Hand-over after the visit to a grid maintenance contractor.

They want a wheeled robot that patrols outdoor 220 kV substations by itself, reads dials and finds hot joints up to 25 m from the path. They would take 100 a year and run them for utilities.

**Yard**
- It must turn round on a 1.2 m path, pass trench covers with 50 mm under it, and stay below 1.15 m in height.
- Two people lift it into a van: 65 kg at most.
- Ramps reach 15°, wet or dry. It must stay put there without power, yet one person must be able to push a dead robot away.
- Patrol speed is 1 m/s, for 5 hours on a charge, at 24 V.
- IP55, rain on the optics, and 45 °C in summer.

**Viewing**
- All round, from 20° below level to 80° above it, returning to a stored view within 0.1°.

**People**
- If it touches someone ahead, it must stop before its hard body does.
- It must take 250 N straight back on a front corner, a 200 N blow on the emergency stop, 100 N down from a hand on the cameras and 50 N sideways at the foot of an aerial.

**Existing docks**
- Two sprung pins, 10 mm across and 68 mm apart, stand 222 mm above the paving and 60 mm out from the dock. They give 29 V and 8 A. The robot may arrive 12 mm off to either side.

**Service**
- One person changes the battery in the yard.
- Repairing the electronics must not mean taking the navigation sensor or cameras off, because realigning them costs a day.

**Money and shop**
- Works cost is to stay under €15,000.
- We are a sheet-metal and machining shop with two assemblers, and no single tool may cost more than €8,000.

# The design

**What the ramp demands**

The design mass is 58 kg, but my piece-by-piece estimate comes to 62 kg. I use 62 for climbing and 58 for tipping, so each case is taken at its worse end. On 15° the pull is 62 × 9.81 × sin 15° = 157 N. Shared by two driven wheels of 125 mm radius, that is 9.8 N m each. Hub motors rated at 10 N m leave 0.2 for rolling drag; anything more draws on their 25 N m peak. At 550°/s they give 1.2 m/s.

**Turning on a 1.2 m path**

Four driven wheels that skid round would grip better on ramps. At 65 kg, a friction of 0.7 and a 430 mm wheelbase, they scrub with 65 × 9.81 × 0.7 × 0.215 = 96 N m. Over a 486 mm track that needs about 25 N m a side at every turn, and two more motors. Two driven front wheels and two bought rear casters turn freely. The tail corner, 474 mm behind the axle and 264 mm out, sweeps a circle of about 1.08 m.

The tyre's middle lies between its two 6203 bearings. Each driven wheel carries about 210 N, 68 mm from the axle's clamp: 14 N m, or 41 MPa in the hollow 16 mm shaft of 42CrMo4. A steel tie clamps both shafts and keeps the wheels from splaying.

**A battery under the floor**

Without ballast, the mass centre of 55 kg would lie an estimated 118 mm behind the drive axle and 323 mm high. Facing down 15°, braking would then lift the casters at 55 × 9.81 × cos 15° × 118/323 × 0.125/2 = 11.9 N m a wheel. A steel bar of 3 kg on the tail's floor, 432 mm behind the axle, moves the mass centre to 134 mm behind it and 317 mm high. That raises the limit to 58 × 9.81 × cos 15° × 134/317 × 0.125/2 = 14.5 N m. The spring-applied brakes give 12 N m, and the drive's current limit holds electric braking to the same figure. That still exceeds the 9.8 N m needed to park on 15°. A latching lever under the skirt frees each brake for pushing.

A battery above the floor would sit 111 mm higher and raise the mass centre by about 19 mm. That would take another kilogram of ballast. So the 10 kg pack hangs in a bent drawer behind the drive axle, with 63 mm under its screw heads. It runs out to the rear on two grooved rails, between the trailing casters.

**Touching a person softly**

A safety edge leads the nose by 25 mm and switches after 5 mm. It is 552 mm long, as wide as the robot: at 470 mm the wheel arches would stand out 41 mm beyond each end. The drive then brakes under power with 2 × 12 / 0.125 = 192 N. From 0.2 m/s the robot rolls 2 mm in the 10 ms delay and 6 mm while braking, so it stops within 14 mm on the level. On a 5° descent it takes 16 mm. From full speed it needs some 250 mm, so lidar and sonars must slow it near obstacles, and to 0.1 m/s on steeper descents.

**A dry box inside a raincoat**

An injection mould for a body this size would far exceed the €8,000 limit. The lower shell and tower are vacuum formed from ABS on cheaper tools. Forming asks for draft and no undercuts: the tower is split into halves, and the overhanging fender noses are sintered in PA12 and bonded on. A formed wall varies by about a millimetre, so the skins rest on sponge and carry neither the lidar nor the cameras.

The structure is laser-cut, bent aluminium. Floor and bridge weigh about 6 kg; in steel of the same gauge they would weigh 17 and take the robot to 73 kg. Floor, bridge, two bulkheads and a hatch form the closed electronics box. A filter fan carries off 5.1 W/K and the walls 1.7, so 56 W warm it by 8 K.

The mast rises from the bridge. The lidar stands on a metal shelf on the mast, so removing the plastic tower doesn't disturb it.

**Looking up without growing tall**

Cameras above a turning housing of this height would need their tilt axis at least 104 mm over its top at 921 mm, because their tails swing down when they look up. With 148 mm of swing above the axis, the head would reach 1,173 mm. I put one pod on each side of the housing instead. The tilt axis stays at 876 mm and the highest point at 1,024. The beam that stiffens the sun shield lies on top of it. Underneath, it would pass the head's hood by only 3 mm and could crush a finger; now 26 mm are left under its screw heads. Looking up, though, the shield's tail passes the lidar's cap by only 11 mm, so the head must go up 14 mm to leave a finger 25.

Pan and tilt each have the same kind of drive: a stepper, a 2:1 belt and a 50:1 worm. With 40 % worm efficiency, 0.13 × 2 × 50 × 0.4 = 5 N m. A 20 m/s wind on one pod asks about 0.8 N m of pan; the pods' offset weight asks an estimated 2 N m of tilt. A planetary gearbox would need a brake, since the stop button cuts the motors. The worm's 3.6° lead holds by itself.

A 100 N hand load 158 mm out puts 15.8 N m on the pan bearings. Their middles are 20 mm apart, so each takes about 790 N. The same hand bends the 25 mm hollow tilt shaft to about 7 MPa at its weakest section, the worm wheel's keyseat. At a pod's front, 90 mm ahead of the axis, it puts 9 N m on the tilt worm, whose drive peaks at 8; the teeth are to be worked out for that.

Both pods are machined from the same investment casting in A356. Milling each from solid would start with a 6 kg block. The wiper has 0.2 N m; 2 N of drag at the blade's middle takes 0.09.

**Meeting the dock**

Two nickel-plated brass contacts lie 6.6 mm behind the nose, at 222 mm height and 68 mm centres. The 40.5 mm openings leave a 10 mm pin 15 mm of room each way.

**Power and leads**

The 25.6 V, 40 Ah pack feeds an isolator, a fuse, a contactor and the wheel drive. The stop button opens two channels, and either alone stops the wheels. Each plug on the power board has a key of its own, as a swapped lead could defeat a channel. The head's leads pass a slip ring in the pan spindle, so it can turn endlessly, and then the hollow tilt shaft. The shell's harness plugs into the rear bulkhead.

**Building and opening it**

Wheels, casters, rails, ballast and electronics go onto the floor first. Bridge, shell, mast, lidar and tower follow. The head is built on the bench and bolted on from inside the mast.

For a repair the tower halves come off and the 168 × 192 mm hatch opens. Mast, lidar and head stay. The battery's drawer needs two screws and two plugs undone; four more screws free the pack from it.

**Check against the brief**

- Turning circle 1.08 m of 1.2 and height 1.02 m of 1.15, or 1.04 with the head raised: met. The second safety edge that ramps call for must stand 45 mm behind the tail, as the trailing casters reach out 20 mm there. It widens the circle to 1.16 m; turning on the path with it is to be tested.
- Clearance: met when new, with 63 mm under the drawer and 51 under the caster forks, against 50. The caster treads must be renewed after 1 mm of wear. As bought, the fork arms would hang to 48 mm beside their wheels, so they are ground down under the axle.
- Mass: to be weighed. It is 58 kg by design and 62 by estimate, against 65 allowed. The two lifters need handholds on the frame.
- Speed 1.2 m/s on a 24 V supply, for a patrol at 1: met by the motor's rating.
- Five hours: to be tested. The pack allows 1,024 / 5 = 205 W. Brakes, contactor, computer, lidar, cameras, radio, network switch and fan take about 110.
- Ramps, dry: missed after reversing, otherwise to be tested. Nose uphill needs a friction of 0.54, or 0.74 with the casters swung forward after reversing. I assume 0.7, which then carries it up 14.5°. Without the ballast 0.51 and 0.67 would do, but braking downhill could tip it. So it must climb tail first in the dry too. Rolling drag must fit into the last 0.2 N m of the motors' rating, or the climb draws on their peak and their heating on the longest ramp must be worked out.
- Ramps, wet: missed. At a friction of 0.5 it climbs 14.2°, or 11.8° after reversing. Moving the casters back 60 mm would use up the turning circle and still need 0.59. More weight forward would make it tip when braking downhill. So it must climb tail first, nose downhill, which needs about 0.3, with a second safety edge above the drawer. Its rail, which has to clear the drawer and the tail cover, its lead and a stop for reverse in the drive are to be worked out; the ballast then loses what they weigh. Detection behind is to be tested.
- Parking unpowered: the brakes suffice; grip has the limits above, wet and dry. Pushing by hand: met on the level by the release levers, but missed on a 15° ramp. It takes 157 N and drag there, and latched levers would let the robot run away. One grip at the tail must free both brakes only while held; its linkage past casters and drawer, and brakes whose levers don't latch, are to be worked out, and the push is to be tested.
- Viewing: −30° to +90°, where −20° to +80° is asked, and endless pan, met. Reading dials and finding hot joints at 25 m: to be tested.
- Return within 0.1°: to be tested; 0.03 mm of worm backlash takes 0.07°.
- Soft contact: to be tested. Edge and rail reach 235 + 41 = 276 mm to each side, as far as the wheel arches. Stopping takes 16 mm of the edge's 25, once the robot has slowed. On 15° only 35 N of braking is left over the slope's pull, so that stop is to be tested, as is detection.
- IP55: to be tested. Rain on the optics: the zoom window is wiped, but the thermal window has only the shield above it, which is to be tested. At 45 °C the box reaches about 53 against the computer's 60; sunshine is to be tested, and the heat in the closed mast and head worked out.
- Corner, stop, camera and aerial loads: the joints are to be tested. At the bumper's end the load has an arm of 81 mm and causes about 140 MPa; the sheet yields at 193.
- Dock: met. Contact height and spacing match, a pin has 15 mm of room each way for an offset of 12, and the safety edge is still more than 25 mm from the dock when the pins touch.
- Battery change: met by layout, with the casters standing in line.
- Access to the electronics: met in the mast. In the box, the rearmost screws of computer and power board lie up to 121 mm behind the hatch's edge, and reaching them is to be tested. The head's own board lies behind shield and hood, and changing it with the cameras in place is to be tested too.
- Works cost and the price of the forming and casting tools: not costed; quotes are needed before release. Formed skins, bent sheet, one pattern of pod casting and one worm drive built twice serve it. Whether two assemblers can build 100 a year is to be worked out.

The model that follows lacks the second safety edge, the brake grip, the raised head and the handholds, and all must be made before its release.

design.py (build123d, millimetres) builds the pieces and their assembly, and ends with product, the parts list, where each made piece names the folder of its shop programs. Its other words: bodies: what moves as one, the first standing still; joins: how the copies of a body hold; joints: a tree, each at 0 in the pose drawn; stops: copies that meet at the end of a range; couples: gears, screws, belts and cables; rolls: how it runs on the floor; cables: drawn only; order: each copy with the way it comes from, and how far; show: about six seconds of the product at work; along: threaded on before the wire is fixed; yearly: how many are made in a year; spec: the ratings, loads, sizes and flows of such a product; drives: what moves each axis; tools: tool points with their payload; tolerances: datums, sizes and fits that matter, by piece. Part 1 of 6:

FILE: design.py
"""Wheeled substation inspection robot: two hub motors, two casters, a lidar tower and a pan-tilt head.
x runs forward from the drive axle, y to the robot's left, z up from the floor."""
import functools
import math

from build123d import *


# ---- Axes
AXLE_Z, HALF_TRACK = 125, 243
SWIVEL_X, SWIVEL_Y, TRAIL, CASTER_D, CASTER_W = -386, 183, 45, 125, 36
PAN_X, TILT_Z = -165, 876
PAN, TILT = -96, 42

# ---- Lower shell
SHELL_Z, DECK_Z, PANEL_Z = 167, 388, 432
SHELL_REAR, SHELL_FRONT, BODY_HALF, SKIRT_HALF, LIP_HALF = -474, 173, 214, 264, 276
REAR_LEAN, SIDE_DRAFT, FRONT_DRAFT, DRAFT = 4.5, 2, 1.5, 1
SHELL_WALL, SHELL_R, SHELL_BLEND = 3.5, 9, 7
SHELL_GAP, SPONGE_T, SHELL_PAD = 4.1, 6, (8, 24)  # a formed wall varies by a millimetre, so its inside lies only on sponge, drawn at its free size
SPONGE_SUNK = (SPONGE_T - SHELL_GAP) / 2
SHOULDER_Z, ARCH_R, LIP_R, LIP_ROOT = 282, 140, 153, 3.5
# the fender's outline: x, z, corner radius, and the lean of the shoulder that starts there
FENDER = [(-560, 100, 0, 0), (-560, SHOULDER_Z, 0, 0), (-380, SHOULDER_Z, 26, 9), (-340, 240, 40, 14), (-135, 240, 160, 14),
          (96, 374, 20, 10), (146, 345, 18, 5), (92, 272, 30, 5), (104, 100, 0, 0)]
NOSE_X = 30  # what overhangs ahead of here would lock in the forming tool, so it is bonded on
NOSE_RISE = (FENDER[5][1] - FENDER[4][1]) / (FENDER[5][0] - FENDER[4][0])
NOSE_Z = FENDER[4][1] + (NOSE_X - FENDER[4][0]) * NOSE_RISE
FORMED_FENDER = FENDER[:5] + [(NOSE_X, NOSE_Z, 10, 5), (NOSE_X + (NOSE_Z - 100) * NOSE_RISE, 100, 0, 0)]
PANEL_FRONT, PANEL_CORNER, PANEL_SLOPE = -326, (-380, 204), 40
CONTROL_X, STOP_Y, KNOB_Y, BUTTON_YS, CONTROL_HOLE = -386, -38, 84, (140, 174), 22.5  # IEC 60947-5-1 panel holes
ANTENNA_X, ANTENNA_Y, ANTENNA_TOP, N_HOLES, N_THREAD = -409, 231, 683, 18.2, 16  # N socket with a 25.4 flange
CONTROL_PLATE, ANTENNA_PLATE_T = (-440, -336, -100, 115, 1.5), 3  # bonded under the stop button and under each antenna
NAMEPLATE, NAMEPLATE_AT, NAMEPLATE_HOLES = (104, 76, 1), (-106, 236), (94, 66)
FENDER_PLATE = [(17, 152, 10), (92, 195, 14), (131, 170, 4), (102, 126, 14), (17, 126, 8)]  # x, height over the shell's edge, radius
FENDER_HOLES = [(24, 142), (90, 186), (98, 135)]
SONAR_D, REAR_SONAR_Z, NOSE_SONAR = 40, 356, (120, 310)
REAR_SCREW, NOSE_SCREW, DECK_SCREW = (178, 200), (125, 205), (-236, 0)
TAIL, TAIL_SEAM, TAIL_SCREW_Z = (186, 247, 3), 0.5, 382  # the flush cover of the rear face: half width, height and thickness
TAIL_FRAME = (21, 9, 2)  # the frame behind it: how far it reaches inside and outside the cover's edge, and its thickness
SOCKET_D, LEAD_HOLE = 16, 10
DOCK_Z, DOCK, DOCK_SCREW_Y, CONTACT, CONTACT_Y, DOCK_BOSS = 222, (170, 56, 10), 75, (44, 4), 34, 48  # charging contacts, sunk behind two holes in the nose
DOCK_HOLE, CONTACT_TOP, CONTACT_STUD, LUG_T, LUG_L, SPRING_WASHER = 40.5, 5, (10, 19, 11), 0.8, 17, 1  # the stud: M10 x 1, its length and its thread's

# ---- Tower
TOWER_HALF, TOWER_FOOT_HALF, TOWER_REAR, TOWER_WALL = 112, 154, -227, 3
TOWER_GAP = 0.5  # each half's share of the seam; one piece would lock in the forming tool
SEAM_RIB, FOOT_GAP, TROUGH_DRAIN = (10, 5), 1, (16, 6.5)  # width and depth of the ribs behind the seam; y of the sonar hood's drains, and how far up its face
WAIST_Z, LEDGE_Z, PAD_Z, PAD_FRONT, FIN_X = 588, 663, 740, -78, -268
HOOD_FACE = [(166, 628), (121, 563)]
TOWER = [(FIN_X - 6, DECK_Z - 30), (TOWER_REAR, WAIST_Z), (TOWER_REAR, PAD_Z), (PAD_FRONT, PAD_Z), (PAD_FRONT, LEDGE_Z), (131, LEDGE_Z),
         *HOOD_FACE, (80, 594), (63, 574), (71, 551), (90, 527), (140, DECK_Z - 30)]
PAD_CORNER = [(-166, -TOWER_HALF), (PAD_FRONT, -64)]
SILL_Z, RECESS_Y, SILL_XS, SILL_Y, POST_H = 408.7, 119, (-150, -5), 134, 20
RECESS, RECESS_LEANS = [(-201, SILL_Z), (-178, 553), (14, 553), (66, SILL_Z)], [20, 5, 22, DRAFT]
DRAIN_XS, DRAIN = (-201, 38), (22, 5)
HOOD_SONAR_Y, CORNER_PANEL = 52, (88, 68, 4)
PAD_SCREW_Y, PAD_POST_H, BROW_SCREW_Y, BROW_HALF = 50, 25, 22, 30  # each half is also screwed on from the front
# only the tower's outside is exact: posts, rib and tab stand 5 off its inside, and sponge presses it out against the heads of shoulder screws
TOWER_ROOM, POST_AF, POST_PAD, SHOULDER_SCREW = 5, 14, (6, 15, 7), (5, 8.15, 9)  # the screw: its shoulder's diameter and mean length, and its head
POST_PAD_SUNK = (POST_PAD[2] - TOWER_ROOM) / 2
LEDGE_SCREW, LEDGE_EAR = (70, 83), 13
SEAL_T, SEAL_W, SEAL_SUNK = 8, 7, 1  # soft sponge under pad and ledge, drawn at its free size about the middle of a gap of 5 to 6
COVER_HALF, COVER_TOP, COVER_SCREW_Y, COVER_SCREW_ZS = 104, 732, 97, (413, 561, 708)
COVER_GAP, COVER_SEAL, COVER_SPACER = 2, (3, 5), 8  # a spacer at each screw stops the cover when the sponge has given a third
GRIP, GRIP_Z, GRIP_WALL, GRIP_FLANGE = (100, 70, 34), 672, 2, (8, 1.5)
LIDAR_X, LIDAR_D, LIDAR_H, LIDAR_PCD, CAP_D, CAP_TOP, COLLAR_TOP, SEAT_FLOOR = 73, 105, 83, 70, 116, 757, 681, 8
COLLAR_SKIRT = (62, 665.5, 3.5)  # radius, underside and blend: it sheds the rain over the gap in the ledge
LEG, LEG_HALF, LEG_SCREW_XS = (-38, -6, 10), 14, (-22, -2)  # the cap's leg: heel, shoulder and front

# ---- Frame
FLOOR_Z, FLOOR_T, FRAME_T, FLOOR_HALF, TAIL_HALF, WELL_X = 175, 4, 3, 205, 250, -160
FLOOR_TOP, BRIDGE_TOP, MAST_SPACER = FLOOR_Z + FLOOR_T, DECK_Z - SHELL_WALL - SHELL_GAP, 12  # the spacers are as long as wide
FOOT_Z = BRIDGE_TOP + MAST_SPACER
BRIDGE_X, BRIDGE_HALF, BRIDGE_FOOT, BRIDGE_SCREW_XS, BRIDGE_SCREW_Y = (-245, 120), 170, 202, (-225, -90, 100), 190
# floor, bridge, two bulkheads and the hatch are a closed box round the electronics; so is the mast, with its foot, head plate and the rear cover
BULKHEAD_T, BULKHEAD_LAP, BEAD, WICK, FLOOR_WICK = 2, 5, 5, (8, 5, 8), (100, -90)  # a bead of sealant runs along each bulkhead's foot; felt wicks drain box and mast
BAFFLE = [(244, FLOOR_TOP), (244, 228), (201, 236), (197, 374), (BRIDGE_HALF + BULKHEAD_LAP, 374)]  # a wing of the rear bulkhead
HATCH_X, HATCH, HATCH_LAND, HATCH_ROOM = 14, (168, 192), 20, 3  # middle, clear opening, and how far lid and deck stand beyond that
HATCH_SCREWS = [(HATCH_X + i * (HATCH[0] / 2 + HATCH_LAND - 7), j * (HATCH[1] / 2 + HATCH_LAND - 7)) for i in (-1, 0, 1) for j in (-1, 0, 1) if i or j]
DECK_PADS = [(x, s * 145) for x in (-190, 40) for s in (-1, 1)] + [DECK_SCREW]
# the fan blows 16 m3/h from the sheltered rear bay over computer and drive: 5.1 W/K beside the walls' 1.7, so 56 W warm the box by 8 K
FAN_AT, OUTLET_AT, FILTER_HOLE, FILTER_FRAME, FILTER_MAT = (-100, 275), (-10, 305), 92, 109, (86, 8)
# the shell carries its own harness, which is plugged into these sockets of the rear bulkhead through the tail cover's opening: y and z
WALL_PLUGS = {"right antenna": (-15, 322), "left antenna": (19, 322), "display": (53, 322), "stop": (87, 322), "service": (121, 322),
              "main switch": (-15, 286), "sonars": (19, 286), "probe": (53, 286), "buttons": (121, 286)}
WALL_SOCKET = 12, 16, 14  # thread, and length inside and outside
MAST_FRONT, MAST_REAR, MAST_HALF, MAST_Z, MAST_TOP, HEAD_PLATE_T = -110, TOWER_REAR + TOWER_WALL, 68, FOOT_Z + FLOOR_T, 723, 10
MAST_BACK, MAST_WINDOW, FOOT_FRONT = MAST_REAR + COVER_GAP + FRAME_T, (62, 412, 713), -96  # the window: half width, sill and lintel
MAST_SCREWS = [(x, y) for x in (-209, -112) for y in (-86, 86)]
RIB_XS, RIB_H = (-198, -98), 40
SHELF_TOP, SHELF_SCREWS = 656, [(-160, 605), (-160, 632), (-132, 605)]
SHELF_PINS, SHELF_PIN = [(-196, 630), (-126, 630)], (4, 8)  # two spring pins a side, in jig-drilled holes, level the shelf before its screws clamp it
RISER_X, RISER_ROOM, NOSE_ENTRY, LIDAR_LEAD_Z, ENTRY_W, ENTRY_PITCH = -172, 4, (72, 290), 632, 18, 10
# the battery lies low, just behind the axle, in a drawer that runs out to the rear between the casters, on two rails under the floor
BATTERY_X, BATTERY, BATTERY_HOLES, BATTERY_BAY = -164, (256, 224, 96), (200, 170), (-58, 50, 56, 32)  # the bay of its sockets, in its left side: place and size
TRAY_Z, TRAY_T, TRAY_END, TRAY_LIP = 66, 2, 24, 128  # underside, thickness, height of its ends and reach of its lips
TRAY_TOP, TRAY_HALF = TRAY_Z + TRAY_T, BATTERY[1] / 2 + 1 + TRAY_T
TRAY_X, LIP_X = ([BATTERY_X + s * (BATTERY[0] / 2 + more) for s in (-1, 1)] for more in (1 + TRAY_T, -4))
RAIL_X, RAIL_Y, RAIL, RAIL_SCREW_XS = (-450, -33), 118, 20, (-430, -310, -205, -60)
GROOVE_Z, GROOVE_W, GROOVE_MOUTH = 160, 4.4, (30, 156.5, 171)  # the mouth: length, lower and upper edge
TRAY_EAR, TRAY_RELIEF = (22, 141), (6, 146)  # length and reach of the ears; width and foot of the slot between ear and lip
RAIL_SCREWS = [(x, s * (RAIL_Y + RAIL - 5)) for s in (-1, 1) for x in RAIL_SCREW_XS]
BALLAST_X, BALLAST, BALLAST_SCREW_Y = -432, (40, 240), 90  # a square steel bar on the tail's floor: its side and length
CLIP_T, LEAD_D, LEAD_CLIP = 1.2, 6, (-190, 570)  # a P-clip in the mast
# The edge leads the nose by 25, and switches at 5; 10 ms later the drive brakes under power with 192 N, so the robot never rolls free.
# Near an obstacle lidar and sonars slow it to 0.2 m/s, and to 0.1 on descents over 5 degrees: it stops in 14 on the level, 16 at 5 degrees and 15 at 15.
BUMPER_X, BUMPER_Z, BUMPER_HALF, BUMPER_H, BUMPER_LIP, EDGE_DEPTH = 160, 137, LIP_HALF, 20, 16, 38  # as wide as the wheel arches
BUMPER_SCREWS = [(136, y) for y in (-160, -55, 55, 160)]
CASTER_HOLES = [(x, y) for x in (-40, 40) for y in (-30, 30)]
GROMMETS = [(0, -85), (0, 85), (96, 122), *[(BATTERY_X + BATTERY_BAY[0], s * 151) for s in (-1, 1)]]  # for the wheels, the bumper, and the release switches and battery
GROMMET_HOLE = 20
GROMMET_SIZES = {14: (10, 18), 16: (12, 21), 20: (15, 25)}  # hole: bore and flange
SPEAKER_AT, SPEAKER_D, SPEAKER_EARS, SPEAKER_GASKET, PROBE_AT = (72, -123), 56, (84, 16, 70), (1.5, 1.2), (-300, -190)  # the gasket: free and squeezed
# bought units: middle, case, flange holes and flange thickness
WHEEL_DRIVE = ((66, 0), (84, 134, 32), [(x, y) for x in (-28, 28) for y in (-74, 74)], 3)
IMU = ((0, 0), (36, 40, 22), [(0, -27), (0, 27)], 3)
CONTACTOR = ((58, 122), (44, 44, 58), [(0, -30), (0, 30)], 4)
COMPUTER = ((-112, -72), (132, 176, 52), [(x, y) for x in (-74, 74) for y in (-40, 40)], 2)
RADIO = ((0, 458), (76, 84, 26), [(-46, 0), (46, 0)], 2)
NETWORK_SWITCH = ((0, 545), (76, 62, 26), [(-46, 0), (46, 0)], 2)
FUSE_BOX_AT, FUSE_BOX, FUSE_BOX_HOLES = (-180, 530), (60, 96, 34), [(0, -36), (0, 36)]  # on the mast's left wall; isolator and fuses face the rear cover
POWER_BOARD_AT, POWER_BOARD, POWER_BOARD_HOLES, BOARD_T, BOARD_POST = (-116, 92), (160, 130), (150, 120), 1.6, 8
SOCKET_H = 8
POWER_PLUGS = {**{name: (-67, y) for name, y in (("supply", 46), ("buttons", 24), ("stop", 12), ("fan", 0), ("probe", -12), ("display", -24), ("sonars", -36))},
               **{name: (67, y) for name, y in (("dock", 46), ("edge", 26), ("mirror", 14), ("coil", 2), ("precharge", -10), ("drive", -22))},
               "left release": (-42, 58), "service": (-18, 56), "charge": (18, 56), "right release": (-58, -57), "switch": (-28, -57), "head": (0, -57), "computer": (32, -57)}

# ---- Hub motor, along its own z, which points outboard
TYRE_W, TYRE_HOLES, TYRE_HOLE_D, TYRE_HOLE_R = 55, 32, 13, 108.5
RIM_D, RIM_BORE, RIM_HALF, RIM_PCD, RIM_SCREWS, HUB_COVER_D, HUB_COVER_T, MAGNET_HALF = 188, 172, 23, 180, 6, 196, 4, 15
HUB_FACE = RIM_HALF + HUB_COVER_T
HUB_BEARING, HUB_BEARING_ZS, HUB_SEAL, HUB_SEAL_Z = (17, 40, 12), (-29, 3), (17, 30, 7), -37
HUB_SEAT = HUB_BEARING[1] + 0.03  # the outer rings turn under load, so they are bonded in
AXLE_END, AXLE_SHOULDER, AXLE_D, AXLE_BORE, AXLE_FLAT, STATOR_SEAT = -128, -68, 16, 9.5, 7, 20
AXLE_KEY, AXLE_LEAD_Z, AXLE_LEAD_D, TIE_T = (-2, 9), -12, 8, 10
BRAKE_PCD, BRAKE_L, STUB_D, STUB_FLATS, STUB_END = 80, 26, 30, 26, -56
LEVER_L, LEVER_RING, LEVER_Z, LEVER_PARK, LEVER_THROW = 170, (89, 98, 3), 3, 8, 25  # the brake's hand release points to the rear, under the skirt
RELEASE_SWITCH = (40, 68, 9, 21, 8)  # along the lever, over it, and thickness
BLOCK_WALL, BLOCK_END, BLOCK_SCREWS = -80, -125, [(x, z) for x in (-21, 21) for z in (-91, -114)]
TRIM_D, TRIM_DISH, TRIM_PCD, BADGE_D, SPOKES, SPOKE_W, TRIM_WINDOW = 194, 164, 36, 44, 5, 19, (28, 64)

# ---- Head: x looks ahead, y runs along the tilt axis, z from that axis
HOUSING_HALF, SIDE_T, HOOD_T, HOOD_GAP, HOUSING_Z = 67, 10, 2, 0.1, 748 - TILT_Z  # the gap is the film of sealant
HOUSING = [(-64, HOUSING_Z), (-64, 29), (-48, 45), (-8, 45), (64, -1), (64, HOUSING_Z)]
HOOD_REAR_ZS, HOOD_TOP_X, HOOD_FRONT_Z = (21, -45, -110), -34, -110  # flush screws with painted heads
TIE_BARS, TIE_BAR_D = [(-12, 35), (44, 2)], 8
BODY_FLOOR, BODY_TOP, PAN_SHOULDER_D = 12, 38, 50
BODY_SCREWS, BODY_DOWELS = ([(s * x, HOUSING_Z + BODY_FLOOR / 2) for s in (-1, 1)] for x in (40, 52))
DOWEL_SLOT, DOWEL_SLOT_DEPTH = (6, 4.02), 6  # the rear dowel places a side plate; the front one stands in a slot and only keeps it from turning
BASE_D, BASE_PCD, BASE_PILOT, SLIP_RING_D, SLIP_RING_PCD, MARK_D = 102, 80, 56, 22, 36, 2
PAN_BEARING, PAN_SEAL, TILT_BEARING, TILT_SEAL, WORM_BEARING = (35, 55, 10), (40, 55, 7), (25, 37, 7), (25, 35, 5), (8, 19, 6)
PAN_BEARING_ZS = HOUSING_Z + PAN_SEAL[2] + 1, HOUSING_Z + BODY_TOP - PAN_BEARING[2]  # the body's shoulder lies between them, and stands on the lower one
PAN_SEAT = PAN_BEARING[1] - 0.02  # N7
SHAFT_D, SHAFT_BORE, SHAFT_HALF, SHAFT_PORT, SHAFT_PORT_Y, KEY_W, KEY_SUNK = 25, 14, 99.4, (26, 12), 32, 5, 3  # each end squeezes a grommet's flange from 2 to 1.6
KEYSEAT_W = KEY_W - 0.02  # P9
BOSS_D, BOSS_END, ARM_FROM, ARM_T, ARM_KEY = 48, 83, 84, 6, (92, 12)
SEAL_CAP_D, SEAL_CAP_T, SEAL_CAP_PCD, SEAL_CAP_SCREWS = 62, 2, 55, 6
TILT_RANGE, OVERRUN, STOP_R, STOP_PIN_D, STOP_PIN_Y = (-30, 90), 3, 24, 5, 63  # a pin in the shaft meets a dowel just beyond each end of the range
STOP_DOWELS = [(-STOP_R * math.sin(a), STOP_R * math.cos(a)) for end, s in zip(TILT_RANGE, (-1, 1)) for a in [math.radians(end + s * OVERRUN) + s * math.asin(STOP_PIN_D / STOP_R)]]
ARM_SCREWS = [(x, z) for x in (-18, 18) for z in (28, 56)]
HEAD_BOARD, HEAD_BOARD_HOLES, HEAD_BOARD_Z = (104, 72), (96, 64), -64
HEAD_PLUGS = {"slip ring": (-12, 30), "motor supply": (0, 21), "pan motor": (35, 28), "tilt motor": (-35, 28), "tilt reader": (-28, 18), "pan reader": (-14, 18), "thermal pod": (8, 4), "zoom pod": (32, 4)}
# the worm drive that pan and tilt share: z is the wheel's axis, x the worm's
# the carrier swings on one dowel into the mesh and is clamped there, with 0.03 of backlash (0.07 degrees); a shim takes out the worm's end float
MODULE, TEETH, WORM_D, WORM_HALF, FACE_W, BACKLASH, THROAT, WORM_SHIM = 1, 50, 16, 12, 12, 0.03, 0.25, 0.2
LEAD_ANGLE, THROAT_R = math.degrees(math.asin(MODULE / WORM_D)), WORM_D / 2 - MODULE
LEAD = math.pi * MODULE / math.cos(math.radians(LEAD_ANGLE))
WORM_Y, DRIVE_BASE, EAR_IN, EAR_OUT, PLATE_T = -33.05, -15, 20, 28, 3
WHEEL_KEY, WHEEL_HUB, WHEEL_SCREW_Z, CARRIER_T, WORM_SEAT, DOWEL_PRESS = (-5.5, 16), 39, -10.5, 5, WORM_BEARING[1] - 0.015, 0.02
EAR_HOLES = [(WORM_Y + 8.5, -10.5), (WORM_Y - 8.5, 10.5), (WORM_Y + 8.5, 10.5)]
CARRIER_SCREWS, CARRIER_DOWELS = [(-10, -51.5), (10, -51.5)], [(-21, -51)]
READER_SCREWS = [(-44, -5), (-44, 5)]
MOTOR_AT, MOTOR_HOLES, PULLEY_X, PULLEY_TEETH = (-36, 39.6), 31, -33.5, (16, 32)  # NEMA 17 face; GT2 belt of 64 teeth

# ---- Pods, shield, lamps and wiper
POD_Y, POD_HALF, POD_FRONT, POD_FLOOR, POD_RIM, POD_WALL, POD_FACE_T = 158, 57, 90, -14, 94, 3, 6
POD = [(-104, -28), (-104, 28), (-61, POD_HALF), (46, POD_HALF), (POD_FRONT, 44), (POD_FRONT, -44), (46, -POD_HALF), (-61, -POD_HALF)]
LID_SCREWS = [(x, s * y) for x, y in ((-99, 25), (46, 52)) for s in (1, -1)]
SHIELD_SCREWS = [(x, s * y) for x, y in ((-59, 52), (84, 39)) for s in (1, -1)]
GASKET_T, SHIM, LID_T, SHIELD_T = 1.5, (6, 1), 2.5, 2  # a shim ring at each screw stops the lid when the foam has given a third
SHIELD_Z = POD_RIM + SHIM[1] + LID_T
LENS_Z, THERMAL_GLASS, ZOOM_GLASS = 46, (43, 2, 4.5), (50, 3, 3)  # diameter, thickness, depth of the seat
SLED_Z, SLED_T, SLED_LEAD_X, SLED_HOLE = 14, 2, -44, 16
CAMERA_BACK, CAMERA_SOCKET = -22, (10, 6)  # for a round plug of 8, which passes the shaft's bore and the grommets
SLED_SCREWS, CAMERA_SCREWS = [(x, y) for x in (-50, 34) for y in (-36, 36)], [(x, y) for x in (-10, 24) for y in (-16, 16)]
SHIELD_HALF, SHIELD_FRONT, SHIELD_BROW, SHIELD_REAR = 228, 95, 109, -108
BEAM_X, BEAM_Z, BEAM_T, BEAM_SCREWS = 7, 124, 1.5, [(-10, y) for y in (-75, 0, 75)]
LAMP_D, LAMP_L, LAMP_Z, LAMP_OFF, LAMP_FLAT, LAMP_BORE, LED_Z, FLOOD_LENS_T = 42, 83, 42, 29, 20, 32, 55, 6
LAMP_SCREW_XS, LAMP_LEAD_X, SADDLE_SCREWS = (8, 22), 36, [(18, LAMP_Z - 28), (18, LAMP_Z + 28)]
WIPER_AT, WIPER_SHAFT, WIPER_HOLES, WIPER_L, WIPER_LIFT, WIPER_SWEEP = (14, 3), 4, 15, 75, 13.5, 100
WIPER_BUSH_D, BUSH_RING, BLADE_PRESS = 24, (20, 1), 0.5  # the O-ring under the bush; how far the lip is bent on the glass
WIPER_BUSH_H, BUSH_SEAT, SEAL_WASHER = 6, 2.3, (6.4, 1)  # a bonded seal lies under the head of each of the motor's screws
BLADE, BLADE_SCREWS, WIPER_COVER = (-68, 46), [(-38, 0), (-52, 0)], (-66, -22, 10)  # the blade's far end and length; the arm is wider over it

# ---- Standard fasteners: head diameter and key
CLEAR = {2.5: 2.9, 3: 3.4, 4: 4.5, 5: 5.5, 6: 6.6, 8: 9}
PITCH = {2.5: 0.45, 3: 0.5, 4: 0.7, 5: 0.8, 6: 1, 8: 1.25}
CAP_HEAD = {2.5: (4.5, 2), 3: (5.5, 2.5), 4: (7, 3), 5: (8.5, 4), 6: (10, 5), 8: (13, 6)}
CLINCH = {3: (4.2, 6.3, 1.5), 4: (5.4, 7.9, 2), 5: (6.4, 8.7, 2)}
LOW, HIGH = (Align.CENTER, Align.CENTER, Align.MIN), (Align.CENTER, Align.CENTER, Align.MAX)


# ================================================================ Sketching aids
def tan(angle):
    return math.tan(math.radians(angle))


def ring_of(diameter, count, start=0):
    return [(diameter / 2 * math.cos(a), diameter / 2 * math.sin(a)) for a in (math.radians(start + 360 * k / count) for k in range(count))]


def corners(length, width, at=(0, 0)):
    return [(at[0] + i * length / 2, at[1] + j * width / 2) for i in (-1, 1) for j in (-1, 1)]


def on(plane, points, lift=0):
    """Places on a plane, each with its z along the plane's normal."""
    return [plane.location * Pos(x, y, lift) for x, y in points]


def facing(points, normal):
    return [Plane(p, z_dir=normal).location for p in points]


def level(z):
    return Plane.XY.offset(z)


def shifted(points, by):
    """A clockwise outline with each side moved outward by its own amount."""
    sides = []
    for a, b, d in zip(points, points[1:] + points[:1], by if isinstance(by, list) else [by] * len(points)):
        n = Vector(a[1] - b[1], b[0] - a[0]).normalized()
        sides.append((n, n.X * a[0] + n.Y * a[1] + d))
    return [((c * m.Y - d * n.Y) / n.cross(m).Z, (n.X * d - m.X * c) / n.cross(m).Z) for (n, c), (m, d) in zip(sides[-1:] + sides, sides)]


def turns(points):
    """1 where an outline turns left, -1 where it turns right."""
    return [math.copysign(1, (b[0] - a[0]) * (c[1] - b[1]) - (b[1] - a[1]) * (c[0] - b[0])) for a, b, c in zip(points[-1:] + points, points, points[1:] + points[:1])]


def rounded(points, radii=0):
    """A closed outline with a radius at each corner."""
    face = Face(Wire.make_polygon(points))
    for p, r in zip(points, radii if isinstance(radii, list) else [radii] * len(points)):
        if r:
            face = face.fillet_2d(r, [face.vertices().sort_by_distance((*p, 0))[0]])
    return face if face.normal_at().Z > 0 else -face


def folded(line, t):
    """The section of a bent sheet that lies to the right of the line; the inside radius is one thickness."""
    ends = [Vector(b[1] - a[1], a[0] - b[0]).normalized() * t for a, b in (line[:2], line[-2:])]
    other = [tuple(Vector(line[0]) + ends[0])[:2], *[shifted(line[k:k + 3], -t)[1] for k in range(len(line) - 2)], tuple(Vector(line[-1]) + ends[1])[:2]]
    bends = turns(line)[1:-1]
    return rounded(line + other[::-1], [0, *[t * (1.5 - k / 2) for k in bends], 0, 0, *[t * (1.5 + k / 2) for k in bends[::-1]], 0])


def pad(face, plane, amount, both=False):
    """A sketch laid on a plane and extruded."""
    return Solid.extrude(plane.offset(-amount * both).location * face, plane.z_dir * amount * (1 + both))


def spun(profile):
    """A profile of (radius, z) revolved about z."""
    return Solid.revolve(Face(Wire.make_polygon([(r, 0, z) for r, z in profile])), 360, Axis.Z)


def bores(places, d, depth, above=0.5):
    """Plain holes that go into the work at each place."""
    return [p * Pos(0, 0, -depth) * Solid.make_cylinder(d / 2, depth + above) for p in places]


def blind_threads(places, d, depth):
    """Tapped holes at the major diameter, with the tap drill's run-on and point."""
    r, floor = (d - PITCH[d]) / 2, depth + 2.5 * PITCH[d]
    hole = spun([(0, 1), (d / 2, 1), (d / 2, -depth), (r, -depth), (r, -floor), (0, -floor - r * tan(31))])
    return [p * hole for p in places]


def countersinks(places, d, depth):
    """Clearance holes for ISO 10642 screws."""
    r, head = CLEAR[d] / 2, 1.12 * d
    hole = spun([(0, 0.2), (head + 0.2, 0.2), (r, r - head), (r, -depth), (0, -depth)])
    return [p * hole for p in places]


def slot(length, width):
    """A round-ended slot along x."""
    a, r = (length - width) / 2, width / 2
    return Face(Wire([Edge.make_line((-a, -r), (a, -r)), Edge.make_three_point_arc((a, -r), (a + r, 0), (a, r)),
                      Edge.make_line((a, r), (-a, r)), Edge.make_three_point_arc((-a, r), (-a - r, 0), (-a, -r))]))


def keyseat(place, radius, length):
    """A sunk keyseat in a shaft along z, on its +x side."""
    return place * pad(slot(length, KEYSEAT_W), Plane((radius - KEY_SUNK, 0, 0), x_dir=(0, 0, 1), z_dir=(1, 0, 0)), 6)


def oblong(x0, x1, y0, y1, r=0):
    return rounded([(x0, y0), (x1, y0), (x1, y1), (x0, y1)], r)


def wall_plane(at, normal, inset=0):
    return Plane(Vector(at) - Vector(normal).normalized() * inset, z_dir=normal)


def tower_places(a, b, y):
    """Places on the tower's outer face, midway between two corners of its outline and y to each side of the seam."""
    normal = Vector(a[1] - b[1], 0, b[0] - a[0]).normalized()
    middle = Vector(a[0] + b[0], 0, a[1] + b[1]) / 2 + normal * (TOWER_HALF - y) * tan(DRAFT)
    return facing([middle + (0, s * y, 0) for s in (-1, 1)], normal)


def sharp_edges(part, hollow):
    """The edges at which two faces meet in a corner: the hollow ones, or the outer ones."""
    found = {}
    for face in part.faces():
        for edge in face.edges():
            found.setdefault(edge, []).append((face.normal_at(edge @ 0.5), edge % 0.5))
    return [e for e, f in found.items() if len(f) == 2 and f[0][0].dot(f[1][0]) < 0.999 and (f[0][0].cross(f[0][1]).dot(f[1][0]) > 0) == hollow]


def drafted(points, y0, y1, leans):
    """A prism along y whose plane walls lean outward from the outline at y0."""
    a = [Vector(x, y0, z) for x, z in points]
    b = [Vector(x, y1, z) for x, z in shifted(points, [abs(y1 - y0) * tan(lean) for lean in leans])]
    walls = [[p, q, s, r] for p, q, r, s in zip(a, b, a[1:] + a[:1], b[1:] + b[:1])]
    return Solid(Shell([Face(Wire.make_polygon(w)) for w in (a, b[::-1], *walls)])).fix()


# ================================================================ Faces and places that several pieces share
REAR_FACE = Plane((SHELL_REAR, 0, SHELL_Z), x_dir=(0, -1, 0), z_dir=(-1, 0, tan(REAR_LEAN)))
NOSE_FACE = Plane((SHELL_FRONT, 0, SHELL_Z), x_dir=(0, 1, 0), z_dir=(1, 0, tan(FRONT_DRAFT)))
SLOPE_FACE = Plane((PANEL_FRONT, 0, PANEL_Z), x_dir=(0, 1, 0), z_dir=(tan(PANEL_SLOPE), 0, 1))
CHEEK_FACES = [Plane((PANEL_CORNER[0], s * PANEL_CORNER[1], PANEL_Z), x_dir=(-0.7 * s, 1, 0), z_dir=(1, 0.7 * s, 0.45)) for s in (-1, 1)]
TAIL_FACE, REAR_SEAT = REAR_FACE.offset(TAIL[2] - SHELL_WALL), REAR_FACE.offset(-TAIL_FRAME[2])  # the cover's outer face; the floor's rear flange stands in by the frame's thickness
TAIL_POINTS = [(s * REAR_SCREW[0], z - SHELL_Z) for z in (REAR_SCREW[1], TAIL_SCREW_Z) for s in (1, -1)]
TAIL_SCREWS, REAR_SCREWS = on(TAIL_FACE, TAIL_POINTS), on(REAR_SEAT, TAIL_POINTS[:2])
NOSE_SCREWS = on(NOSE_FACE, [(s * NOSE_SCREW[0], NOSE_SCREW[1] - SHELL_Z) for s in (1, -1)])
FLANGE_BACK = SHELL_WALL + SHELL_GAP + FLOOR_T  # from the shell's outer face to the back of the floor's flanges
DOCK_PLACE = on(NOSE_FACE, [(0, DOCK_Z - SHELL_Z)], -FLANGE_BACK)[0]
DOCK_SCREWS, CONTACTS = ([DOCK_PLACE * Pos(s * y, 0) for s in (1, -1)] for y in (DOCK_SCREW_Y, CONTACT_Y))
NAMEPLATE_PLACE = on(TAIL_FACE, [(-NAMEPLATE_AT[0], NAMEPLATE_AT[1] - SHELL_Z)])[0]
NAMEPLATE_SCREWS = [NAMEPLATE_PLACE * Pos(*p) for p in corners(*NAMEPLATE_HOLES)]
SKIRT_FACES = [Plane((0, s * SKIRT_HALF, SHELL_Z), x_dir=(-s, 0, 0), z_dir=(0, s, tan(DRAFT))) for s in (-1, 1)]
FENDER_SCREWS = on(SKIRT_FACES[0], FENDER_HOLES) + on(SKIRT_FACES[1], [(-x, h) for x, h in FENDER_HOLES])
PLATE_SCREWS, TAPPING_SCREWS = NAMEPLATE_SCREWS + FENDER_SCREWS[::3], FENDER_SCREWS[1:3] + FENDER_SCREWS[4:]  # through tail cover and shell; into the noses
BODY_SONARS = on(TAIL_FACE, [(0, REAR_SONAR_Z - SHELL_Z)]) + on(NOSE_FACE, [(s * NOSE_SONAR[0], NOSE_SONAR[1] - SHELL_Z) for s in (1, -1)])
CONTROLS = on(level(PANEL_Z), [(CONTROL_X, y) for y in (STOP_Y, KNOB_Y, *BUTTON_YS)])
DISPLAY, SOCKET = on(SLOPE_FACE, [(0, -22)])[0], on(CHEEK_FACES[0], [(38, -23)])[0]
ANTENNAS = on(level(SHOULDER_Z), [(ANTENNA_X, s * ANTENNA_Y) for s in (-1, 1)])
ANTENNA_SCREWS = [a * Pos(*p) for a in ANTENNAS for p in corners(N_HOLES, N_HOLES)]
POSTS = [(x, s * SILL_Y) for s in (-1, 1) for x in SILL_XS]
HOOD_NORMAL = Vector(HOOD_FACE[0][1] - HOOD_FACE[1][1], 0, HOOD_FACE[1][0] - HOOD_FACE[0][0]).normalized()
HOOD_MIDDLE = Vector(sum(p[0] for p in HOOD_FACE) / 2, 0, sum(p[1] for p in HOOD_FACE) / 2) + HOOD_NORMAL * (TOWER_HALF - HOOD_SONAR_Y) * tan(DRAFT)
HOOD_SONARS = [Plane(HOOD_MIDDLE + (0, s * HOOD_SONAR_Y, 0), z_dir=HOOD_NORMAL + (0, s * tan(DRAFT), 0)).location for s in (-1, 1)]
PAD_SCREWS, BROW_SCREWS = tower_places(*TOWER[3:5], PAD_SCREW_Y), tower_places(*TOWER[5:7], BROW_SCREW_Y)
PAD_POSTS = facing([(MAST_FRONT, p.position.Y, p.position.Z) for p in PAD_SCREWS], (1, 0, 0))
LEDGE_POINTS = [(LEDGE_SCREW[0], s * LEDGE_SCREW[1]) for s in (-1, 1)]
LEDGE_SCREWS = on(level(LEDGE_Z + (TOWER_HALF - LEDGE_SCREW[1]) * tan(DRAFT)), LEDGE_POINTS)
TROUGH = shifted(TOWER, (TOWER_HALF - TROUGH_DRAIN[0]) * tan(DRAFT))[7]
TROUGH_DRAINS = facing([Vector(TROUGH[0], s * TROUGH_DRAIN[0], TROUGH[1]) + HOOD_NORMAL.cross(Vector(0, 1, 0)) * TROUGH_DRAIN[1] for s in (-1, 1)], HOOD_NORMAL)
CORNER_RUN = Vector(PAD_CORNER[1]) - Vector(PAD_CORNER[0])
CORNER_PANELS = [Plane((p.X, -s * p.Y, (LEDGE_Z + PAD_Z) / 2), x_dir=(-s * CORNER_RUN.X, CORNER_RUN.Y, 0), z_dir=(CORNER_RUN.Y, s * CORNER_RUN.X, 0)).location
                 for s in (-1, 1) for p in [Vector(PAD_CORNER[0]) + CORNER_RUN * 0.49]]
COVER_SCREWS = facing([(TOWER_REAR, s * COVER_SCREW_Y, z) for z in COVER_SCREW_ZS for s in (1, -1)], (-1, 0, 0))
SHELF_SIDE_SCREWS = [p for s in (1, -1) for p in facing([(x, s * (MAST_HALF + FRAME_T), z) for x, z in SHELF_SCREWS], (0, s, 0))]
LIDAR_SCREWS = [(LIDAR_X + x, y) for x, y in ring_of(LIDAR_PCD, 3)]
MAST_WEB = Plane((MAST_FRONT - FRAME_T, 0, 0), x_dir=(0, -1, 0), z_dir=(-1, 0, 0))
UNITS = {"Wheel drive": (level(FLOOR_TOP), WHEEL_DRIVE), "Inertial unit": (level(FLOOR_TOP), IMU),
         "Contactor": (level(FLOOR_TOP), CONTACTOR), "Computer": (level(FLOOR_TOP), COMPUTER), "Radio": (MAST_WEB, RADIO), "Network switch": (MAST_WEB, NETWORK_SWITCH)}
UNIT_HOLES = {name: on(plane, [(unit[0][0] + x, unit[0][1] + y) for x, y in unit[2]]) for name, (plane, unit) in UNITS.items()}
FUSE_BOX_PLACE = Plane((FUSE_BOX_AT[0], MAST_HALF - FRAME_T, FUSE_BOX_AT[1]), x_dir=(1, 0, 0), z_dir=(0, -1, 0)).location
FUSE_BOX_SCREWS = facing([(FUSE_BOX_AT[0] + x, MAST_HALF, FUSE_BOX_AT[1] + z) for x, z in FUSE_BOX_HOLES], (0, 1, 0))
# the sockets on each unit, in its own coordinates
SOCKETS = {"Battery": facing([(BATTERY_BAY[0] + x, BATTERY[1] / 2 - SOCKET_H, BATTERY_BAY[1]) for x in (-12, 12)], (0, 1, 0)),
           "Fuse box": facing([(x, -FUSE_BOX[1] / 2, FUSE_BOX[2] / 2) for x in (-21, -7, 7, 21)], (0, -1, 0)),
           **{name: on(level(UNITS[name][1][1][2]), points) for name, points in {
               "Wheel drive": [(-30, 18 * k) for k in range(-3, 4)] + [(30, -27), (30, -9), (30, 9)], "Inertial unit": [(0, 0)], "Contactor": [(-11, -11), (11, -11), (-11, 11), (11, 11)],
               "Computer": [(-54, 54), (-54, 36), (-54, 18), (54, 36), (54, 18), (54, -54)], "Radio": [(7.5, -20), (-7.5, -20), (-12, 20)],
               "Network switch": [(x, y) for y in (-16, 16) for x in (28, 8, -12)]}.items()}}
EDGE_LEAD = facing([(BUMPER_X, GROMMETS[2][1], BUMPER_Z + 5)], (1, 0, 0))[0]
SHELF_LEAD = Pos(LIDAR_X, 0, SHELF_TOP) * Rot(180, 0, 0)
MAST_CLIP = Plane((LEAD_CLIP[0], FRAME_T - MAST_HALF, LEAD_CLIP[1]), x_dir=(-1, 0, 0), z_dir=(0, 1, 0)).location
CLIP_SCREW = MAST_CLIP * Pos(LEAD_D / 2 + 8, 0)
# split cable entries: their place on a wall's far face, that wall's thickness, and the diameters of their leads from right to left
ENTRIES = {name: (Plane(at, x_dir=(0, 1, 0), z_dir=normal).location, t, leads) for name, at, normal, t, leads in (
    ("Nose entry", (BRIDGE_X[1], *NOSE_ENTRY), (1, 0, 0), BULKHEAD_T, (3.5, 3.5)),
    ("Riser entry", (RISER_X, 0, FOOT_Z), (0, 0, 1), FLOOR_T, (5, 3.5, 6, 4, 5, 5, 3.5, 6, 3.5, 6)),
    ("Lidar entry", (MAST_FRONT - FRAME_T, 5, LIDAR_LEAD_Z), (1, 0, 0), FRAME_T, (3.5, 5)))}
POD_RIBS = corners(2 * ARM_SCREWS[-1][0], 2 * POD_HALF - 8)
SPEAKER = Pos(*SPEAKER_AT, FLOOR_TOP + SPEAKER_GASKET[1]) * Rot(0, 0, 90)
SPEAKER_HOLES = [(SPEAKER_AT[0], SPEAKER_AT[1] + s * SPEAKER_EARS[2] / 2) for s in (-1, 1)]
WALL_SOCKETS = dict(zip(WALL_PLUGS, facing([(BRIDGE_X[0] - BULKHEAD_T, *p) for p in WALL_PLUGS.values()], (-1, 0, 0))))
FILTERS = [Plane((x + s * BULKHEAD_T, *p), x_dir=(0, s, 0), z_dir=(s, 0, 0)).location for x, p, s in zip(BRIDGE_X, (FAN_AT, OUTLET_AT), (-1, 1))]
WICKS = [Pos(*FLOOR_WICK, FLOOR_Z + FLOOR_T / 2)] + [Plane((PAN_X, s * (MAST_HALF - FRAME_T / 2), MAST_Z + WICK[1] / 2), x_dir=(1, 0, 0), z_dir=(0, s, 0)).location for s in (-1, 1)]
BATTERY_SCREWS = facing([(*p, TRAY_Z) for p in corners(*BATTERY_HOLES, (BATTERY_X, 0))], (0, 0, -1))
TRAY_SCREWS = facing([(LIP_X[0] + TRAY_EAR[0] / 2, y, FLOOR_Z - RAIL) for _, y in RAIL_SCREWS[::len(RAIL_SCREW_XS)]], (0, 0, -1))
BALLAST_SCREWS = facing([(BALLAST_X, s * BALLAST_SCREW_Y, FLOOR_Z) for s in (-1, 1)], (0, 0, -1))  # flush, as the battery passes below
SHELF_SIDE_PINS = [p for s in (1, -1) for p in facing([(x, s * (MAST_HALF + FRAME_T), z) for x, z in SHELF_PINS], (0, s, 0))]
FLOOR_UNITS, MAST_UNITS = ("Wheel drive", "Inertial unit", "Contactor", "Computer"), ("Radio", "Network switch")
FLOOR_UNIT_HOLES = [p for name in FLOOR_UNITS for p in UNIT_HOLES[name]] + on(level(FLOOR_TOP), SPEAKER_HOLES)
MAST_UNIT_HOLES = [p for name in MAST_UNITS for p in UNIT_HOLES[name]]
POWER_POSTS = on(level(FLOOR_TOP), corners(*POWER_BOARD_HOLES, POWER_BOARD_AT))
BRIDGE_SCREWS = [(x, s * BRIDGE_SCREW_Y) for x in BRIDGE_SCREW_XS for s in (1, -1)]
WHEELS = [Plane((0, s * HALF_TRACK, AXLE_Z), x_dir=(-s, 0, 0), z_dir=(0, s, 0)).location for s in (-1, 1)]
BLOCK_TOP_SCREWS = facing([(x, FLOOR_Z - AXLE_Z, z) for x, z in BLOCK_SCREWS], (0, 1, 0))
BLOCK_CAP_SCREWS = facing([(x, 0.5 - AXLE_FLAT, z) for x, z in BLOCK_SCREWS], (0, -1, 0))
CASTERS = [Pos(SWIVEL_X, s * SWIVEL_Y, FLOOR_Z) for s in (-1, 1)]
HEAD = Pos(PAN_X, 0, TILT_Z) * Rot(0, 0, PAN)
CRADLE = HEAD * Rot(0, -TILT, 0)
PODS = [CRADLE * Pos(0, s * POD_Y, 0) for s in (-1, 1)]  # thermal imager on the right, zoom camera on the left
DRIVE_PLANES = [Plane((0, 0, HOUSING_Z + BODY_TOP - DRIVE_BASE), x_dir=(0, 1, 0), z_dir=(0, 0, 1)),
                Plane((0, -HOUSING_HALF - DRIVE_BASE, 0), x_dir=(0, 0, 1), z_dir=(0, 1, 0))]  # pan, tilt
BASE_MARK = facing([(0, -BASE_D / 2, HOUSING_Z - 4)], (0, -1, 0))[0]  # a drilled dot shows which way the head's base goes on
FLIP = Rot(180, 0, 0)


def sideways(points, y, s):
    """Places at (x, z) on a face that looks along s times y."""
    return facing([(x, s * y, z) for x, z in points], (0, s, 0))


def entry_slot(name, more=0):
    """The opening that a cable entry snaps into, that much wider all round."""
    return slot(ENTRY_PITCH * (len(ENTRIES[name][2]) - 1) + ENTRY_W + 2 * more, ENTRY_W + 2 * more)


def hatch_outline(more=0):
    """The opening in the bridge's top, that much wider all round."""
    return oblong(HATCH_X - HATCH[0] / 2 - more, HATCH_X + HATCH[0] / 2 + more, -HATCH[1] / 2 - more, HATCH[1] / 2 + more, 8)


def tail_outline(more=0, foot=0):
    """The tail cover's edge on the rear face, that much wider at its sides and top."""
    half, top, r = TAIL[0] + more, TAIL[1] + more, max(10 + more, 4)
    return rounded([(-half, foot), (half, foot), (half, top), (-half, top)], [2, 2, r, r])


def wick_body():
    return pad(oblong(-WICK[0] / 2, WICK[0] / 2, -WICK[1] / 2, WICK[1] / 2), Plane.XY, WICK[2] / 2, both=True)


def entry_hole(name, more=0, depth=0):
    place, t, _ = ENTRIES[name]
    return place * pad(entry_slot(name, more), level(-depth), t + depth)


# ================================================================ Skin
def fender_section(rows, y, t):
    outline, by = [row[:2] for row in rows], [(SKIRT_HALF - y) * tan(row[3]) - t / math.cos(math.radians(row[3])) for row in rows]
    return rounded(shifted(outline, by), [row[2] and row[2] - k * (a + b) / 2 for row, k, a, b in zip(rows, turns(outline), by[-1:] + by, by)])

@functools.cache
def shell_skin(t, noses):
    """The lower shell as a solid, t inside its outer face, with or without the fenders' noses."""
    foot, rows = SHELL_Z - 20 - t, FENDER if noses else FORMED_FENDER
    with BuildPart() as panel:
        with Locations((-100, 0, DECK_Z - 20)):
            Box(840, 500, PANEL_Z - t - DECK_Z + 20, align=LOW)
        for face in (SLOPE_FACE, *CHEEK_FACES):
            split(bisect_by=face.offset(-t), keep=Keep.BOTTOM)
        fillet([e for e in panel.edges() if abs(e.center().Y) < 240 and abs((e % 0.5).Z) > 0.2], 30 - t)
    with BuildPart() as body:
        with Locations((-100, 0, foot)):
            Box(840, 500, DECK_Z - t - foot, align=LOW)
        split(bisect_by=NOSE_FACE.offset(-t), keep=Keep.BOTTOM)
        add(panel.part)
        fillet(sharp_edges(body.part, True), SHELL_BLEND + t)
        fillet([e for e in sharp_edges(body.part, False) if e.center().X > -515 and abs(e.center().Y) < 249 and e.center().Z > SHELL_Z], SHELL_R + 2 - t)
        for s in (1, -1):
            split(bisect_by=wall_plane((0, s * BODY_HALF, SHELL_Z), (0, s, tan(SIDE_DRAFT)), t), keep=Keep.BOTTOM)
        fillet([e for e in sharp_edges(body.part, False) if e.center().X > -515 and e.center().Z > SHELL_Z], SHELL_R - t)
    with BuildPart() as fender:
        for y in (SKIRT_HALF + 6, BODY_HALF - 24):
            with BuildSketch(Plane.XZ.offset(y)):
                add(fender_section(rows, y, t))
        loft(ruled=True)
        split(bisect_by=wall_plane((0, -SKIRT_HALF, SHELL_Z), (0, -1, tan(DRAFT)), t), keep=Keep.BOTTOM)
        fillet([e for e in fender.faces().sort_by(Axis.Y)[0].edges() if e.center().Z > SHELL_Z and e.center().X > -540], SHELL_R - t)
    with BuildPart() as shell:
        add([body.part, fender.part, fender.part.mirror(Plane.XZ)])
        split(bisect_by=level(SHELL_Z - 12 - t), keep=Keep.TOP)
        split(bisect_by=Plane.YZ.offset(-500), keep=Keep.TOP)
        fillet([e for e in sharp_edges(shell.part, True) if abs(e.center().Y) > 190], SHELL_BLEND + t)
        split(bisect_by=REAR_FACE.offset(-t), keep=Keep.BOTTOM)
        fillet([e for e in shell.faces().sort_by(Axis.X)[0].edges() if e.center().Z > SHELL_Z], SHELL_R - 2 - t)
    return shell.part


def arch_lip(t):
    with BuildPart() as lip:
        with Locations(Plane((0, 24 - BODY_HALF, AXLE_Z), x_dir=(0, 0, -1), z_dir=(0, -1, 0))):
            Cylinder(LIP_R - t, LIP_HALF - BODY_HALF + 30, align=LOW)
        split(bisect_by=wall_plane((0, -LIP_HALF, SHELL_Z), (0, -1, tan(DRAFT)), t), keep=Keep.BOTTOM)
        fillet(lip.faces().sort_by(Axis.Y)[0].edges(), 6.5 - t)
    return lip.part


@functools.cache
def shell_body(t):
    """What is formed in one piece: all but the fenders' noses."""
    with BuildPart() as shell:
        add([shell_skin(t, False), arch_lip(t), arch_lip(t).mirror(Plane.XZ)])
        split(bisect_by=level(SHELL_Z - 8 - t), keep=Keep.TOP)
        fillet([e for e in sharp_edges(shell.part, True) if e.center().Z > SHELL_Z], LIP_ROOT + t)
    return shell.part


@functools.cache
def make_fender_nose_right():
    """A hollow box, bonded to the fender's end and to the lip, with a boss for each of the plate's two front screws."""
    end = lambda inset: wall_plane((NOSE_X, -SKIRT_HALF, NOSE_Z), (1, -tan(5), NOSE_RISE), inset)
    corner = lambda t: shell_skin(t, True) & pad(oblong(-t, SHELL_FRONT - 12 + t, -LIP_HALF - t, 18 + t - BODY_HALF), level(SHOULDER_Z - 70 - t), 190 + 2 * t)
    with BuildPart() as room:
        add(corner(SHELL_WALL))
        split(bisect_by=end(-SHELL_WALL), keep=Keep.TOP)
        add(bores([WHEELS[0] * Pos(0, 0, 50)], 2 * (LIP_R + SHELL_WALL), 120) + bores(TAPPING_SCREWS[:2], 7, 9), mode=Mode.SUBTRACT)
    with BuildPart() as nose:
        add(corner(0))
        add(pad(fender_section(FENDER, BODY_HALF - 7, -2), Plane.XZ, LIP_HALF), mode=Mode.INTERSECT)  # the blend's toe is left to the filler
        split(bisect_by=wall_plane((NOSE_X, -SKIRT_HALF, NOSE_Z), (1, tan(5), NOSE_RISE), 4.3), keep=Keep.TOP)
        add(room.part, mode=Mode.SUBTRACT)
        add(shell_body(-0.1), mode=Mode.SUBTRACT)  # the bond's gap
        add(bores(TAPPING_SCREWS[:2], 2.3, 10), mode=Mode.SUBTRACT)
    return nose.part


def make_fender_nose_left():
    with BuildPart() as nose:
        add(make_fender_nose_right().mirror(Plane.XZ))
    return nose.part


def shell_holes():
    """The shell's drilled holes: places on its outer face, and diameter."""
    return [(NOSE_SCREWS, 5), (PLATE_SCREWS[4:] + ANTENNA_SCREWS, CLEAR[3]), (BODY_SONARS[1:], SONAR_D + 0.5), ([p * Pos(0, 0, FLANGE_BACK) for p in CONTACTS], DOCK_HOLE),
            (CONTROLS, CONTROL_HOLE), (ANTENNAS + [SOCKET], N_THREAD + 0.5), ([DISPLAY], LEAD_HOLE), (on(level(DECK_Z), POSTS), POST_AF + 4), (on(level(DECK_Z), MAST_SCREWS), MAST_SPACER + 2)]


def make_lower_shell():
    with BuildPart() as shell:
        add(shell_body(0))
        add(shell_body(SHELL_WALL), mode=Mode.SUBTRACT)
        split(bisect_by=level(SHELL_Z), keep=Keep.TOP)
        arches = bores([w * Pos(0, 0, LIP_HALF - HALF_TRACK) for w in WHEELS], 2 * ARCH_R, 6)
        add(pad(hatch_outline(HATCH_LAND + HATCH_ROOM), level(DECK_Z), SHELL_WALL + 1, both=True), mode=Mode.SUBTRACT)
        extrude(REAR_FACE.location * tail_outline(TAIL_SEAM, -20), SHELL_WALL + 0.5, dir=(1, 0, 0), both=True, mode=Mode.SUBTRACT)
        add(countersinks(on(level(DECK_Z), [DECK_SCREW]), 4, SHELL_WALL + 1), mode=Mode.SUBTRACT)
        add([*arches, entry_hole("Riser entry", RISER_ROOM, MAST_SPACER), *[hole for places, d in shell_holes() for hole in bores(places, d, SHELL_WALL + 1.5)]], mode=Mode.SUBTRACT)
    return shell.part


def make_tail_cover():
    """A rain cover that laps its frame; what seeps past runs out below, behind the floor's flange. It opens onto the wall sockets and the fan's mat."""
    with BuildPart() as cover:
        with BuildSketch():
            add(tail_outline())
            with Locations((0, REAR_SONAR_Z - SHELL_Z)):
                Circle(SONAR_D / 2 + 0.25, mode=Mode.SUBTRACT)
            with Locations(*TAIL_POINTS):
                Circle(2.5, mode=Mode.SUBTRACT)
            with Locations(*corners(*NAMEPLATE_HOLES, (-NAMEPLATE_AT[0], NAMEPLATE_AT[1] - SHELL_Z))):
                Circle(CLEAR[3] / 2, mode=Mode.SUBTRACT)
        extrude(amount=TAIL[2])
    return cover.part


def make_tail_frame():
    with BuildPart() as frame:
        with BuildSketch():
            add(tail_outline(TAIL_FRAME[1], 1))
            add(tail_outline(-TAIL_FRAME[0], -20), mode=Mode.SUBTRACT)
            for points, d in ((TAIL_POINTS[:2], 5), (TAIL_POINTS[2:], CLINCH[4][0])):
                with Locations(*points):
                    Circle(d / 2, mode=Mode.SUBTRACT)
        extrude(amount=TAIL_FRAME[2])
    return frame.part


def make_shell_pad():
    with BuildPart() as ring:
        with BuildSketch():
            Circle(SHELL_PAD[1] / 2)
            Circle(SHELL_PAD[0] / 2, mode=Mode.SUBTRACT)
        extrude(amount=SPONGE_T)
    return ring.part


def make_post_pad():
    with BuildPart() as ring:
        with BuildSketch():
            Circle(POST_PAD[1] / 2)
            Circle(POST_PAD[0] / 2, mode=Mode.SUBTRACT)
        extrude(amount=POST_PAD[2])
    return ring.part


def make_deck_seal():
    """One lies under the deck and one on it, round the mast's spacers and leads."""
    with BuildPart() as seal:
        with BuildSketch():
            add(oblong(MAST_BACK - FRAME_T, FOOT_FRONT, -COVER_HALF, COVER_HALF, 6))
            add(oblong(MAST_BACK + 15, FOOT_FRONT - 18, -MAST_HALF - 4, MAST_HALF + 4, 8), mode=Mode.SUBTRACT)
            with Locations(*MAST_SCREWS):
                Circle(MAST_SPACER / 2, mode=Mode.SUBTRACT)
        extrude(amount=SPONGE_T)
    return seal.part
